**Kick-off: 1-1/4 inch camlock hose coupling, socket half**

Tank farms and tanker operators ask us for a cam-and-groove coupling that stays screwed to a pipe outlet and takes a hose by hand. We need the socket half, with a female pipe thread. It carries water, diesel, petrol, mild acids and alkalis, and powders, never compressed gas. It needs no valve.

**It must fit**
- The standard A-A-59326 hose adapter: 45.5 mm across, with a round groove of 11.1 mm radius, 35.1 mm across at the bottom, centred 17.45 mm from the nose.
- 1-1/4 NPT pipe, 42.2 mm outside. Only 25 mm of bare pipe is sure between the coupling's end face and the next valve.
- The standard gasket that customers stock: 49.2 x 34.9 x 6.35 mm.
- The customer's own 3 mm safety clip, to lock it shut on vehicles.

**Targets**
- 17.2 bar (250 psi) working pressure, with no permanent set at 1.5 times that.
- -20 to 80 °C, outdoors.
- Ten connections a working day, without tools. Closing takes no more than 150 N per hand, and nothing yields if that force goes on against a stop.
- A gloved finger needs an opening of 20 mm to pull it open.
- It stays shut by itself with the line empty.
- When shut, at most 80 mm across its rigid parts.
- At most 0.5 kg.

**Business**
We expect 20,000 a year and aim at a works cost of 12 dollars. We are a pipe-fittings foundry with our own lathes and drills. There is no milling capacity to spare and no welding bay, so plan without either.

**Design reasoning**

## What the joint has to carry

At 17.2 bar over a 46.1 mm socket the thrust is 1.72 x π/4 x 46.1² = 2.87 kN. The squeezed gasket adds about 0.8 kN, an estimate to be tested. So the cams hold some 3.7 kN along the axis. The other load is the hand: 150 N at the end of a lever, against either stop.

## Choices that the limits settle

| Question | Options | Outcome |
|---|---|---|
| Number of cams | one; two opposite; three | One pushes the adapter sideways and squeezes the gasket unevenly. Three add a lever, a pin and two lugs to the cost. Two balance, one per hand. |
| Finger room | gap under each handle; loose ring at its tip | Two 20 mm gaps outside a 54.5 mm body make 94.5 mm before any handle, over the 80 mm limit. Rings win. |
| Pivot supports | slotted full collar; four lugs | A collar 17 mm long and 70.5 mm across weighs about 0.21 kg, against 0.04 kg for lugs. The coupling would reach 0.6 kg. Lugs win. |
| Body metal | aluminium; stainless 304; stainless 316 | Alkalis attack aluminium. The wetted body gets 316; the dry arms and pins get the cheaper 304. |

The levers fold toward the pipe. From the pivot, 45.8 mm from the threaded face, each reaches 66.5 mm, so it passes the face by 20.7 mm. The valve allows only about 4 mm more, which would hardly ease the hand force.

## A cam that locks past centre

The cam is a round lobe of R9.5, centred 2.2 mm from its pivot. Shut, it lies in the adapter's R11.1 groove, on the flank nearest the nose and 1.4 mm below the groove's edge. The two centres are then 1.05 mm apart radially and 1.21 mm axially, so the force acts 49° from radial. Each cam carries 3.7 / 2 / sin 49° = 2.45 kN.

The pivot is 22.8 mm from the gasket's seat, and this distance sets the squeeze. With the pin's play, the gasket is squeezed 1.10 mm at the high point, 25° before shut, and 0.84 mm when shut. To open, the lever must squeeze the rubber 0.26 mm further. That holds it without a spring or latch.

On its low side the cam is cut to 6.5 mm from the pivot. Opened 122° or more, it stands 23.0 mm from the axis and clears the 22.75 mm radius of the adapter by 0.25 mm a side.

## Two solid stops

Shut, the handle lies on a raised band of the body, up to 25 mm from the pivot. There 150 N at the tip becomes 150 x 66.5 / 25.3 = 0.39 kN. Open at 160°, the arm's back lies on a sloping land cast in the socket's rim, 8 to 13 mm from the pivot, and the force is about 0.8 kN.

The handle is 13 mm wide and 8.7 mm deep, bevelled on the body side. At its neck, 53 mm from the tip, bending is about 85 MPa, against some 205 MPa yield for cast 304.

## Keeping the wet end away from the windows

The cams enter through windows in the socket wall, so the seal must lie deeper. The gasket sits in an undercut 49.8 mm across and 6.5 mm wide. Its rim reaches 1.55 mm a side behind the socket wall, which holds it without glue. A 2 mm lip separates undercut and windows. The band covers the undercut and keeps 2.35 mm of metal outside it; the barrel beyond is 2.95 mm thick.

The thread runs 17.5 mm to a relief, with a shoulder at 21 mm. A wrench-tight pipe goes in 17.3 mm, and 20.6 mm at most, so it wedges before it bottoms. Eight flats, 47 mm across, give the spanner a new hold every 45°.

## Pins that cannot rock

Each pin is pressed into both lugs, and the arm turns on its shank. Wear therefore falls on the shank and the arm's 13.4 mm long bore, not on the lugs. A plain pin would drag its far knurl through the upper lug and the arm. So the far end is a thinner tail, 5.58 mm for a 5.5 mm hole; the near end is 6.08 mm for a 6 mm hole. In double shear the tail sees 2450 / (2 x 24.5) = 50 MPa.

## Pieces and how they are made

| Piece | Count | Material | Process | What it asks of the shape |
|---|---|---|---|---|
| Body | 1 | stainless 316 | investment cast, turned in two chuckings, lugs drilled and reamed in line | lugs, windows, flats and land all cast, so no milling; thread relief; flat lug faces |
| Cam arm | 2 | stainless 304 | investment cast, pivot drilled and reamed | eye and clip hole cast; rounded edges |
| Pin | 2 | stainless 304 | cut from wire, headed, knurls rolled | one small step, chamfered ends |
| Gasket | 1 | nitrile rubber | compression moulded | plain rectangular section |
| Pull ring | 2 | stainless spring steel 301 | bought split ring, 35 mm, 2.5 mm wire | a 6 mm eye in a 3 mm web |

Investment casting needs dies, but 20,000 bodies and 40,000 arms a year carry them. The same arm fits both sides, so one die makes them all. Fuel rules out EPDM for the gasket; nitrile stands it and costs less than fluorocarbon rubber.

## Putting it together

1. Fold the gasket, push it down the socket and let it spring into the undercut.
2. Place each arm between its lugs, lobe toward the bore when shut.
3. Press each pin in, tail first, until it is flush and its step seats on the far lug.
4. Wind a ring into each arm's eye.

## Check against the brief

| Target | Verdict |
|---|---|
| Adapter | Met: 0.3 mm clearance a side in the socket, 0.25 mm past the open cams with the adapter central |
| Pipe and valve | Met: 1-1/4 NPT; shut arms clear the pipe by 2.9 mm and pass the face by about 21 mm; the loose rings can swing aside |
| Standard gasket | Met: 49.2 x 34.9 x 6.35 mm, in an undercut 49.8 mm across and 6.5 mm wide |
| 3 mm clip | Met: 4 mm holes in the lugs and 4.5 mm in the arm line up when shut |
| 17.2 bar, and 1.5 times | To be tested. At 25.8 bar the undercut's wall sees 2.58 x 24.9 / 2.35 = 27 MPa, the pins 69 MPa and the lugs about 55 MPa in tear-out. If the lugs don't stiffen its ends, a pin bends at 3380 / 2 x 3.65 / 20.4 = 300 MPa, against 205 for annealed 304. So its wire must be specified cold-drawn, with a yield above that; this is still open. Bending of the barrel beside the windows is not worked out, and must be before release. |
| -20 to 80 °C, outdoors | To be tested with each fluid; within nitrile's usual range |
| Ten connections a day | To be tested for wear |
| 150 N per hand | To be tested: about 135 N estimated with dry cams. Arm bending has a margin of 2.4 at 150 N. A ring can be pulled that hard against the open stop, and where its turns step across, a single wire carries the load. In 1.6 mm wire that would be about 2,000 MPa, which is more than 301 spring wire bears without yielding. In the 2.5 mm wire it is 150 x 16.25 / π / 1.53 = 510 MPa, or 75 x 16.25 / 1.53 = 800 MPa if the turns slip and open like a hook, against a yield of some 1,000 MPa. The eye's thinnest rim, 1.8 mm of the 3 mm web, sees about 100 MPa, against 205. Bending of the rim over the windows, under the open stop's 0.8 kN, has yet to be calculated. The ring is still the piece to test first. |
| 20 mm finger opening | Met: 30 mm inside the ring, about 22 mm clear of the arm's tip |
| Stays shut | To be tested under vibration: 0.26 mm past centre |
| 80 mm across | Met: 72 mm over the arms, about 75 mm diagonally over the lugs' corners |
| 0.5 kg | Met: about 0.45 kg (body 38.5 cm³, arms 7.0 cm³ each, at about 8 g/cm³, plus 0.03 kg) |
| 12 dollars | Not costed. Cast lugs and windows, 304 arms, a common arm and pressed pins serve it. |

Trade-offs that I accept:
- The pivot hole leaves only 2.3 mm of metal at the upper lug's edge. Taller lugs would be safer but heavier.
- The shut cam stands 4.95 mm into the bore, 0.55 mm short of the groove's floor. It needs that depth to rest on the flank.
- While closing, the cam slides over the groove's edge and will mark it. Only the gasket's load acts then.
- The arms swing 160°, which needs room. In return the open stop is solid rim.
- On a hexagon nipple, a corner may stop an arm slightly early.
- The thread's last turn leaves a thin sliver at the relief.

design.py (build123d, millimetres) builds the pieces and their assembly, and ends with product, the parts list, where each made piece names the folder of its shop programs. Its other words: bodies: what moves as one, the first standing still; joins: how the copies of a body hold; joints: a tree, each at 0 in the pose drawn; holds_by: the pair that keeps a setting, or hand, or load; stops: copies that meet at the end of a range; order: each copy with the way it comes from, and how far; show: about six seconds of the product at work; stands: false if it is held, hung or bolted down; mounted: what a wall, door or bench holds; slack: loose by nature, but captive; in_place: wound, tied or threaded where it sits; yearly: how many are made in a year; spec: the ratings, loads, sizes and flows of such a product.

FILE: design.py
"""Cam-and-groove coupler, type D, 1-1/4 inch: a female cam socket with a female pipe thread."""
from math import atan, cos, degrees, radians, sin, tan

from build123d import *


# Body. z runs from the threaded end to the socket's mouth; the lugs stand at +x and -x.
LENGTH = 63
FLATS, FLATS_CORNER_R = 47, 2.5  # eight spanner flats
FACE_D, FACE_CHAMFER = 46, 35  # the faced end, and the angle of the cast chamfer round it
BAND_D, BAND_FROM, BAND_SLOPE = 54.5, 19, 2
BARREL_D = 52
RIM_D, RIM_WIDTH, RIM_SLOPE = 55.5, 4.5, 3
LUG_SPAN, LUG_GAP = 27.5, 14
LUG_OUTLINE, LUG_CREST_R, LUG_EDGE_R = [(22, 25.5), (42.5, 42), (22, 61.5)], 14, 1.2
PIVOT_X, PIVOT_Z, PIVOT_D = 29.5, 45.8, 6  # pivot to seat sets the gasket's squeeze
TAIL_HOLE_D = 5.5  # the pivot hole in the lower lugs
CLIP_OFFSET, CLIP_D = 7.5, 4  # a 3 mm safety clip passes through lugs and cam when the arm is shut
SHOULDER_R, ROOT_R, EDGE_R = 1.5, 1, 0.8
SOCKET_D, SOCKET_LEAD = 46.1, 1  # A-A-59326 socket for the 1-1/4 inch adapter of 45.5
SEAT_Z, BORE_D = 23, 35
GROOVE_D, GROOVE_WIDTH, GROOVE_CORNER = 49.8, 6.5, 0.6  # undercut that holds the gasket
BAND_TO = SEAT_Z + GROOVE_WIDTH  # the band covers the whole undercut
RELIEF_D, RELIEF_FROM, RELIEF_TO = 41.5, 17.5, 21

# Thread: 1-1/4 NPT to ASME B1.20.1, gauged to half a turn. A pipe goes in 17.3 when it is wrench-tight, 20.6 at most.
PITCH, PITCH_D, TAPER = 25.4 / 11.5, 40.22, 1 / 32  # pitch diameter at the mouth; taper a side
THREAD_ANGLE, THREAD_FLAT, MOUTH_D = 60, 0.15, 43
THREAD_DEPTH = (PITCH / 2 - THREAD_FLAT) / tan(radians(THREAD_ANGLE / 2))
MINOR_R, MAJOR_R = (PITCH_D - THREAD_DEPTH) / 2, (PITCH_D + THREAD_DEPTH) / 2
MOUTH_LEAD = (MOUTH_D / 2 - MINOR_R) / (1 - TAPER)  # length of the 45 degree entry chamfer

# Cam arm, as it lies when shut. The pivot is z, the handle runs along +x, and +y points into the socket.
SWING, POSE = 160, 122
# It works on the usual adapter, sold apart: 45.5 across, a groove of R11.1 down to 35.1, 17.45 from the nose
# The cams squeeze the gasket by 1.1 at their high point, 25 degrees before the arms are shut. Then they drop 0.26
# and bed on the groove's flank, 1.4 below its edge, where they take the line's pressure.
CAM_R, CAM_CENTRE = 9.5, (1.1, 1.9)
CAM_LOW, CAM_LEAD_R = 6.5, 5  # flat and round heel that let the adapter pass an open arm, and their blend into the lobe
HEAD_W, LOBE_W, CROWN_FROM = 11, 8, 1
HUB_D, HUB_W = 9, LUG_GAP - 0.6  # thrust bosses under the lugs
STOP_PLAY = 0.05
BACK, BELLY = -CAM_LOW, PIVOT_X - BAND_D / 2 - STOP_PLAY  # the handle's outer and inner faces; shut, the inner one lies on the band
HANDLE_W, BELLY_W, BEVEL_W = 13, 5.2, 17  # BEVEL_W: where the bevels would meet the back
NECK_TO, NECK_RAMP, NECK_R, NECK_SLANT = 18.5, 2.5, 2.5, 15
KNEE, KNEE_R, TIP, TIP_WALL = 60, 3.5, (66.5, 5.5), 2
WEB_T, WEB_TO, WEB_R = 3, 4.8, 2.6
EYE, EYE_D, SCOOP = (56.5, 0), 6, 4.5
ARM_CLIP_D, ARM_EDGE_R = 4.5, 0.5

# Both ends of a window meet the bore square. Its rim end then slopes out to a land for the back of the open arm
STOP_SLOPE = radians(SWING - 90)
WINDOW_FROM, WINDOW_TO = BAND_TO + BAND_SLOPE, PIVOT_Z + CAM_R
WINDOW_KNEE = PIVOT_X + (BACK - STOP_PLAY + CAM_R * cos(STOP_SLOPE)) / sin(STOP_SLOPE)

# Pin: a straight knurl bites into each lug. The thinner tail passes freely through upper lug and arm, and the arm turns on the shank.
LUG_T = (LUG_SPAN - LUG_GAP) / 2
PIN_D, PIN_LEAD, PIN_STEP = PIVOT_D - 0.08, 0.5, 0.3  # the step to the tail seats on the lower lug
KNURL_D, TAIL_D = PIVOT_D + 0.08, TAIL_HOLE_D + 0.08  # rolling raises the teeth to 0.25 over their holes; their tips are left off
KNURL_LENGTH = 6
FLUTES, FLUTE_DEPTH, PIN_EDGE = 14, 0.3, 0.2

# Gasket: the standard one for 1-1/4 inch cam-and-groove sockets
GASKET_D, GASKET_BORE, GASKET_T, GASKET_EDGE_R = 49.2, 34.9, 6.35, 0.5

# Split ring
RING_D, RING_WIRE, RING_STEP = 35, 2.5, 40  # RING_STEP: arc over which the wire steps across
RING_R = (RING_D - RING_WIRE) / 2
RING_HANG = [(194, -3, 24), (-14, 3, 24)]
RING_SPIN = 95  # where round the ring its step lies

AXIS_Z = RIM_D / 2


def near(shapes, axis, value):
    return shapes.filter_by_position(axis, value - 0.01, value + 0.01)


def window_end(reach):
    """The rim end of a window, from its outer end inward."""
    return [(WINDOW_KNEE + reach, WINDOW_TO + reach * tan(STOP_SLOPE)), (WINDOW_KNEE, WINDOW_TO), (BORE_D / 2, WINDOW_TO)]


def make_body_outside():
    """The cast faces of the body, with its lugs and windows."""
    rim_from, outer = LENGTH - RIM_WIDTH, LUG_OUTLINE[1][0]
    with BuildPart() as lugs:
        with BuildSketch(Plane.XZ):
            Polygon(*LUG_OUTLINE, *[(-x, z) for x, z in reversed(LUG_OUTLINE)], align=None)
            fillet(vertices().filter_by(lambda v: abs(v.X) > PIVOT_X), LUG_CREST_R)
        extrude(amount=LUG_SPAN / 2, both=True)
        fillet(edges().filter_by(Plane.XZ).filter_by(lambda e: abs(e.center().X) > 1), LUG_EDGE_R)
        with BuildSketch(Plane.XZ):
            Polygon((BORE_D / 2, 0), (outer, 0), (outer, WINDOW_TO), (BORE_D / 2, WINDOW_TO), align=None)
            mirror(about=Plane.YZ)
        extrude(amount=LUG_GAP / 2, both=True, mode=Mode.SUBTRACT)
    with BuildPart() as body:
        with BuildSketch():  # spanner flats
            RegularPolygon(FLATS / 2, 8, major_radius=False, rotation=22.5)
            fillet(vertices(), FLATS_CORNER_R)
        extrude(amount=BAND_FROM)
        with BuildSketch(Plane.XZ):
            Polygon((FACE_D / 2, 0), (FACE_D / 2 + 5, 0), (FACE_D / 2 + 5, 5 * tan(radians(FACE_CHAMFER))), align=None)
        revolve(axis=Axis.Z, mode=Mode.SUBTRACT)
        fillet(edges().filter_by_position(Axis.Z, 0.01, 3).filter_by(GeomType.LINE, reverse=True), EDGE_R)
        with BuildSketch(Plane.YZ):  # band, barrel and rim
            Polygon((0, BAND_FROM), (BAND_D / 2, BAND_FROM), (BAND_D / 2, BAND_TO), (BARREL_D / 2, WINDOW_FROM),
                    (BARREL_D / 2, rim_from - RIM_SLOPE), (RIM_D / 2, rim_from), (RIM_D / 2, LENGTH), (0, LENGTH), align=None)
            fillet(vertices().filter_by(lambda v: v.X > 0 and v.Y == BAND_FROM), SHOULDER_R)
            fillet(vertices().filter_by(lambda v: v.X > 0 and v.Y >= BAND_TO), EDGE_R)
        revolve(axis=Axis.Z)
        fillet(near(faces(), Axis.Z, BAND_FROM)[0].inner_wires()[0].edges(), ROOT_R)
        add(lugs.part)
        fillet(edges(Select.NEW).filter_by(lambda e: abs(e.center().Y) > LUG_GAP / 2 + 0.01), ROOT_R)
        with BuildSketch(Plane.XZ):  # windows
            Polygon((BORE_D / 2, WINDOW_FROM), (outer, WINDOW_FROM), *window_end(outer - WINDOW_KNEE), align=None)
            mirror(about=Plane.YZ)
        extrude(amount=LUG_GAP / 2, both=True, mode=Mode.SUBTRACT)
    return body.part


def make_body():
    depth = THREAD_DEPTH + 0.05
    half = THREAD_FLAT / 2 + depth * tan(radians(THREAD_ANGLE / 2))
    outside = make_body_outside()
    with BuildPart() as body:
        add(outside)
        with BuildSketch(Plane.YZ):  # taper bore, relief, seat, undercut and socket
            Polygon((0, 0), (MOUTH_D / 2, 0), (MOUTH_D / 2 - MOUTH_LEAD, MOUTH_LEAD), (MINOR_R - TAPER * RELIEF_FROM, RELIEF_FROM),
                    (RELIEF_D / 2, RELIEF_FROM), (RELIEF_D / 2, RELIEF_TO), (BORE_D / 2, RELIEF_TO), (BORE_D / 2, SEAT_Z),
                    (GROOVE_D / 2, SEAT_Z), (GROOVE_D / 2, BAND_TO - GROOVE_CORNER), (GROOVE_D / 2 - GROOVE_CORNER, BAND_TO), (SOCKET_D / 2, BAND_TO),
                    (SOCKET_D / 2, LENGTH - SOCKET_LEAD), (SOCKET_D / 2 + SOCKET_LEAD, LENGTH), (0, LENGTH), align=None)
        revolve(axis=Axis.Z, mode=Mode.SUBTRACT)
        with BuildSketch(Plane.XZ):  # pivot and clip holes
            for z, d in ((PIVOT_Z, TAIL_HOLE_D), (PIVOT_Z - CLIP_OFFSET, CLIP_D)):
                with Locations((-PIVOT_X, z), (PIVOT_X, z)):
                    Circle(d / 2)
        extrude(amount=LUG_SPAN, both=True, mode=Mode.SUBTRACT)
        with BuildSketch(Plane.XZ):  # the pivot holes are wider in the upper lugs
            with Locations((-PIVOT_X, PIVOT_Z), (PIVOT_X, PIVOT_Z)):
                Circle(PIVOT_D / 2)
        extrude(amount=LUG_SPAN, mode=Mode.SUBTRACT)
        for turn in range(-1, round(RELIEF_FROM / PITCH) + 1):  # the thread's groove, turn by turn
            z = turn * PITCH
            r = MAJOR_R - TAPER * z
            with BuildSketch(Plane.XZ):
                Polygon((r - depth, z - half), (r, z - THREAD_FLAT / 2), (r, z + THREAD_FLAT / 2), (r - depth, z + half), align=None)
            sweep(path=Edge.make_helix(PITCH, PITCH, r, (0, 0, z), angle=-degrees(atan(TAPER))), is_frenet=True, mode=Mode.SUBTRACT)
    return body.part


def tip_wall(y):
    """A point on the inner face of the arm's turned-in tip."""
    return KNEE - TIP_WALL + (TIP[0] - KNEE) * (y - BACK) / (TIP[1] - BACK), y


def make_cam_arm(pivot_hole=True):
    scoop_x, scoop_y = EYE[0] - SCOOP, EYE[1] - SCOOP
    neck = Vector(CAM_CENTRE) + Vector(CAM_R, 0).rotate(Axis.Z, NECK_SLANT)  # where the neck leaves the cam
    with BuildPart() as arm:
        with BuildSketch():  # head: an eccentric circle that runs out into the neck, cut down on its low side
            with Locations(CAM_CENTRE):
                Circle(CAM_R)
            Polygon((-CAM_R, BACK), (neck.X + (neck.Y - BACK) * tan(radians(NECK_SLANT)), BACK), neck, (-CAM_LOW, 0), align=None)
            split(bisect_by=Plane.ZX.offset(BACK))
            split(bisect_by=Plane.YZ.rotated((0, 0, POSE - 90)).offset(-CAM_LOW))
            fillet(vertices().group_by(Axis.Y)[0].sort_by(Axis.X)[0], CAM_LOW)
            fillet(vertices().sort_by(Axis.X)[0], CAM_LEAD_R)
        extrude(amount=HANDLE_W, both=True)
        with BuildSketch(Plane.YZ.offset(CAM_LOW)):  # handle, bevelled toward the body
            Polygon((BACK, -BEVEL_W / 2), (BELLY, -BELLY_W / 2), (BELLY, BELLY_W / 2), (BACK, BEVEL_W / 2), align=None)
        extrude(amount=EYE[0] - CAM_LOW)
        fillet(edges(Select.NEW).filter_by(lambda e: e.center().Y > BACK + 1), NECK_R)
        with BuildSketch():  # scoop for the ring
            Polygon((scoop_x, scoop_y), (KNEE, scoop_y), (KNEE, WEB_TO), (scoop_x, WEB_TO), align=None)
            fillet(vertices().group_by(Axis.X)[0].sort_by(Axis.Y)[0], KNEE_R)
        extrude(amount=HANDLE_W, both=True, mode=Mode.SUBTRACT)
        with BuildSketch():  # turned-in tip
            Polygon((scoop_x + KNEE_R, BACK), (KNEE, BACK), TIP, tip_wall(TIP[1]), tip_wall(scoop_y), (scoop_x + KNEE_R, scoop_y), align=None)
            fillet(vertices().filter_by(lambda v: v.X > EYE[0] and v.Y < BELLY), KNEE_R)
        extrude(amount=HANDLE_W, both=True)
        with BuildSketch():  # web that carries the eye
            Polygon((scoop_x, scoop_y), tip_wall(scoop_y), tip_wall(WEB_TO), (scoop_x, WEB_TO), align=None)
            fillet(vertices().group_by(Axis.X)[0].sort_by(Axis.Y)[-1], WEB_R)
        extrude(amount=WEB_T / 2, both=True)
        with BuildSketch(Plane.XZ):  # widths of head and handle
            side = [(-CAM_R, HEAD_W / 2), (NECK_TO, HEAD_W / 2), (NECK_TO + NECK_RAMP, HANDLE_W / 2), (TIP[0], HANDLE_W / 2)]
            Polygon(*[(x, -z) for x, z in side], *reversed(side), align=None)
        extrude(amount=2 * CAM_R, both=True, mode=Mode.INTERSECT)
        with BuildSketch(Plane.YZ):  # the lobe narrows toward its crest
            with BuildLine():
                crown = TangentArc((CROWN_FROM, HEAD_W / 2), (CAM_CENTRE[1] + CAM_R + 0.5, LOBE_W / 2), tangent=(1, 0))
                Polyline(crown @ 1, crown @ 1 + (0, HEAD_W), crown @ 0 + (0, HEAD_W), crown @ 0)
            make_face()
            mirror(about=Plane.XZ)
        extrude(amount=NECK_TO, both=True, mode=Mode.SUBTRACT)
        with Locations(EYE):
            Hole(EYE_D / 2)
        fillet(edges(), ARM_EDGE_R)
        Cylinder(HUB_D / 2, HUB_W)
        with Locations((CLIP_OFFSET, 0)):
            Hole(ARM_CLIP_D / 2)
        if pivot_hole:
            Hole(PIVOT_D / 2)
    return arm.part


def pin_profile():
    tail, shank, knurl, knurl_from = TAIL_D / 2, PIN_D / 2, KNURL_D / 2, LUG_SPAN - KNURL_LENGTH
    return [(0, 0), (tail - PIN_EDGE, 0), (tail, PIN_LEAD), (tail, LUG_T), (shank, LUG_T + PIN_STEP), (shank, knurl_from - PIN_LEAD),
            (knurl, knurl_from), (knurl, LUG_SPAN - PIN_EDGE), (knurl - PIN_EDGE, LUG_SPAN), (0, LUG_SPAN)]


def make_pin():
    with BuildPart() as pin:
        with BuildSketch(Plane.XZ):
            Polygon(*pin_profile(), align=None)
        revolve(axis=Axis.Z)
        for d, start in ((TAIL_D, 0), (KNURL_D, LUG_SPAN - KNURL_LENGTH)):  # the knurls' flutes
            with BuildSketch(Plane.XY.offset(start)):
                with PolarLocations(d / 2, FLUTES):
                    RegularPolygon(FLUTE_DEPTH, 4)
            extrude(amount=KNURL_LENGTH, mode=Mode.SUBTRACT)
    return pin.part


def make_gasket():
    with BuildPart() as gasket:
        with BuildSketch(Plane.XZ):
            with Locations(((GASKET_D + GASKET_BORE) / 4, GASKET_T / 2)):
                RectangleRounded((GASKET_D - GASKET_BORE) / 2, GASKET_T, GASKET_EDGE_R)
        revolve(axis=Axis.Z)
    return gasket.part


def make_ring():
    """Two turns of round wire about z; the wire steps from one turn to the other at +x."""
    rise = RING_WIRE + 0.04
    with BuildPart() as ring:
        for level, start in ((-rise / 2, RING_STEP / 2 + 2), (rise / 2, RING_STEP / 2)):
            with BuildSketch(Plane.XZ.rotated((0, 0, start))):
                with Locations((RING_R, level)):
                    Circle(RING_WIRE / 2)
            revolve(axis=Axis.Z, revolution_arc=358 - RING_STEP)
        for t in (k / 6 for k in range(7)):
            with BuildSketch(Plane.XZ.rotated((0, 0, (t - 0.5) * RING_STEP))):
                with Locations((RING_R, (t * t * (3 - 2 * t) - 0.5) * rise)):
                    Circle(RING_WIRE / 2)
        loft()
    return ring.part


LYING = Location((0, 0, AXIS_Z), (-90, 0, 0))
ARMS = [Location((0, 0, AXIS_Z), (0, turn, 0)) * Pos(-PIVOT_X, PIVOT_Z) * Rot(0, 0, -90 - POSE) for turn in (0, 180)]
EYES = [(place * Pos(*EYE)).position for place in ARMS]
RINGS = [Pos(eye) * Rot(0, 0, heading) * Rot(lean, droop, 0) * Pos(RING_R, 0) * Rot(90, 0, RING_SPIN)
         for eye, (heading, lean, droop) in zip(EYES, RING_HANG)]

if __name__ == "__main__":
    arm, pin, ring = make_cam_arm(), make_pin(), make_ring()
    assembly = Compound(children=[
        LYING * make_body(),  # Body-1
        LYING * Pos(0, 0, SEAT_Z) * make_gasket(),  # Gasket-1
        *[place * arm for place in ARMS],  # Cam arm
        *[Pos(x, PIVOT_Z, AXIS_Z - LUG_SPAN / 2) * pin for x in (-PIVOT_X, PIVOT_X)],  # Pin
        *[place * ring for place in RINGS],  # Pull ring
    ])

RATED_BAR = 17.2
CAM_NEWTONS, CAM_CONTACT = 2450, radians(49)  # on each cam, from rated pressure and gasket together
SIDES = [(1, "left", -1), (2, "right", 1)]
product = {
    "name": "Cam-and-groove coupler, type D, 1-1/4 inch",
    "yearly": 20000,
    "pieces": {
        "Body": {"folder": "body", "material": "stainless steel 316", "finish": "stainless steel"},
        "Cam arm": {"folder": "cam_arm", "material": "stainless steel 304", "finish": "stainless steel"},
        "Pin": {"folder": "pin", "material": "stainless steel 304", "finish": "stainless steel"},
        "Gasket": {"folder": "gasket", "material": "rubber NBR", "finish": "black rubber"},
        "Pull ring": {"bought": f"split ring {RING_D}, round wire {RING_WIRE}, stainless", "material": "stainless spring steel 301",
                      "finish": "polished stainless steel", "grams": 7},
    },
    "bodies": {"body": ["Body-1", "Gasket-1", "Pin-1", "Pin-2"],
               **{f"{side} arm": [f"Cam arm-{n}"] for n, side, _ in SIDES},
               **{f"{side} ring": [f"Pull ring-{n}"] for n, side, _ in SIDES}},
    "joins": [[f"Pin-{n}", "Body-1", "press"] for n, _, _ in SIDES],
    "joints": [
        *[{"name": f"{side} arm", "type": "hinge", "on": "body", "moves": f"{side} arm", "at": [way * PIVOT_X, PIVOT_Z, AXIS_Z],
           "axis": [0, 0, -way], "range": [POSE - SWING, POSE], "holds_by": "hand"} for _, side, way in SIDES],
        # The rings dangle in their eyes, and can also slide round through them
        *[{"name": f"{side} ring", "type": "ball", "on": f"{side} arm", "moves": f"{side} ring", "at": list(EYES[n - 1]),
           "axis": [0, 0, -way], "slack": True} for n, side, way in SIDES],
    ],
    "stops": [{"joint": f"{side} arm", "at": angle, "between": [f"Cam arm-{n}", "Body-1"]} for n, side, _ in SIDES for angle in (POSE - SWING, POSE)],
    "order": [
        {"put": ["Body-1"]},
        {"put": ["Gasket-1"], "from": [0, 1, 0], "travel": 45},  # it goes in folded and springs out into the undercut
        *[{"put": [f"Cam arm-{n}"], "from": [way, 0, 0], "travel": 25} for n, _, way in SIDES],
        {"put": ["Pin-1", "Pin-2"], "from": [0, 0, 1], "travel": 45},
        {"put": ["Pull ring-1", "Pull ring-2"], "in_place": "wound"},
    ],
    "show": [
        {"move": {"left arm": POSE - SWING, "right arm": POSE - SWING}, "seconds": 0.8},
        {"move": {"left arm": POSE, "right arm": POSE}, "seconds": 2.4},
        {"move": {"left ring.turn": 10, "right ring.turn": 10}, "seconds": 0.8},
        {"move": {"left arm": 0, "right arm": 0, "left ring.turn": 0, "right ring.turn": 0}, "seconds": 2},
    ],
    "stands": False, "mounted": ["Body-1"],  # in use it is screwed onto a pipe
    "spec": {
        "mates": [["Body-1", "1-1/4 NPT"]],
        "loads": [{"in": "Body-1", "bar": RATED_BAR}, *[{"joint": f"{side} arm", "newtons": 150} for _, side, _ in SIDES],
                  *[{"on": f"Pin-{n}", "newtons": CAM_NEWTONS, "way": [way * cos(CAM_CONTACT), sin(CAM_CONTACT), 0]} for n, _, way in SIDES]],
        # Beyond the gasket the water runs in the adapter, so the windows stay dry
        "flows": [{"of": "water", "bar": RATED_BAR, "in": [0, 2, AXIS_Z], "out": [0, SEAT_Z + GASKET_T - 1, AXIS_Z], "bore": 32}],
    },
}
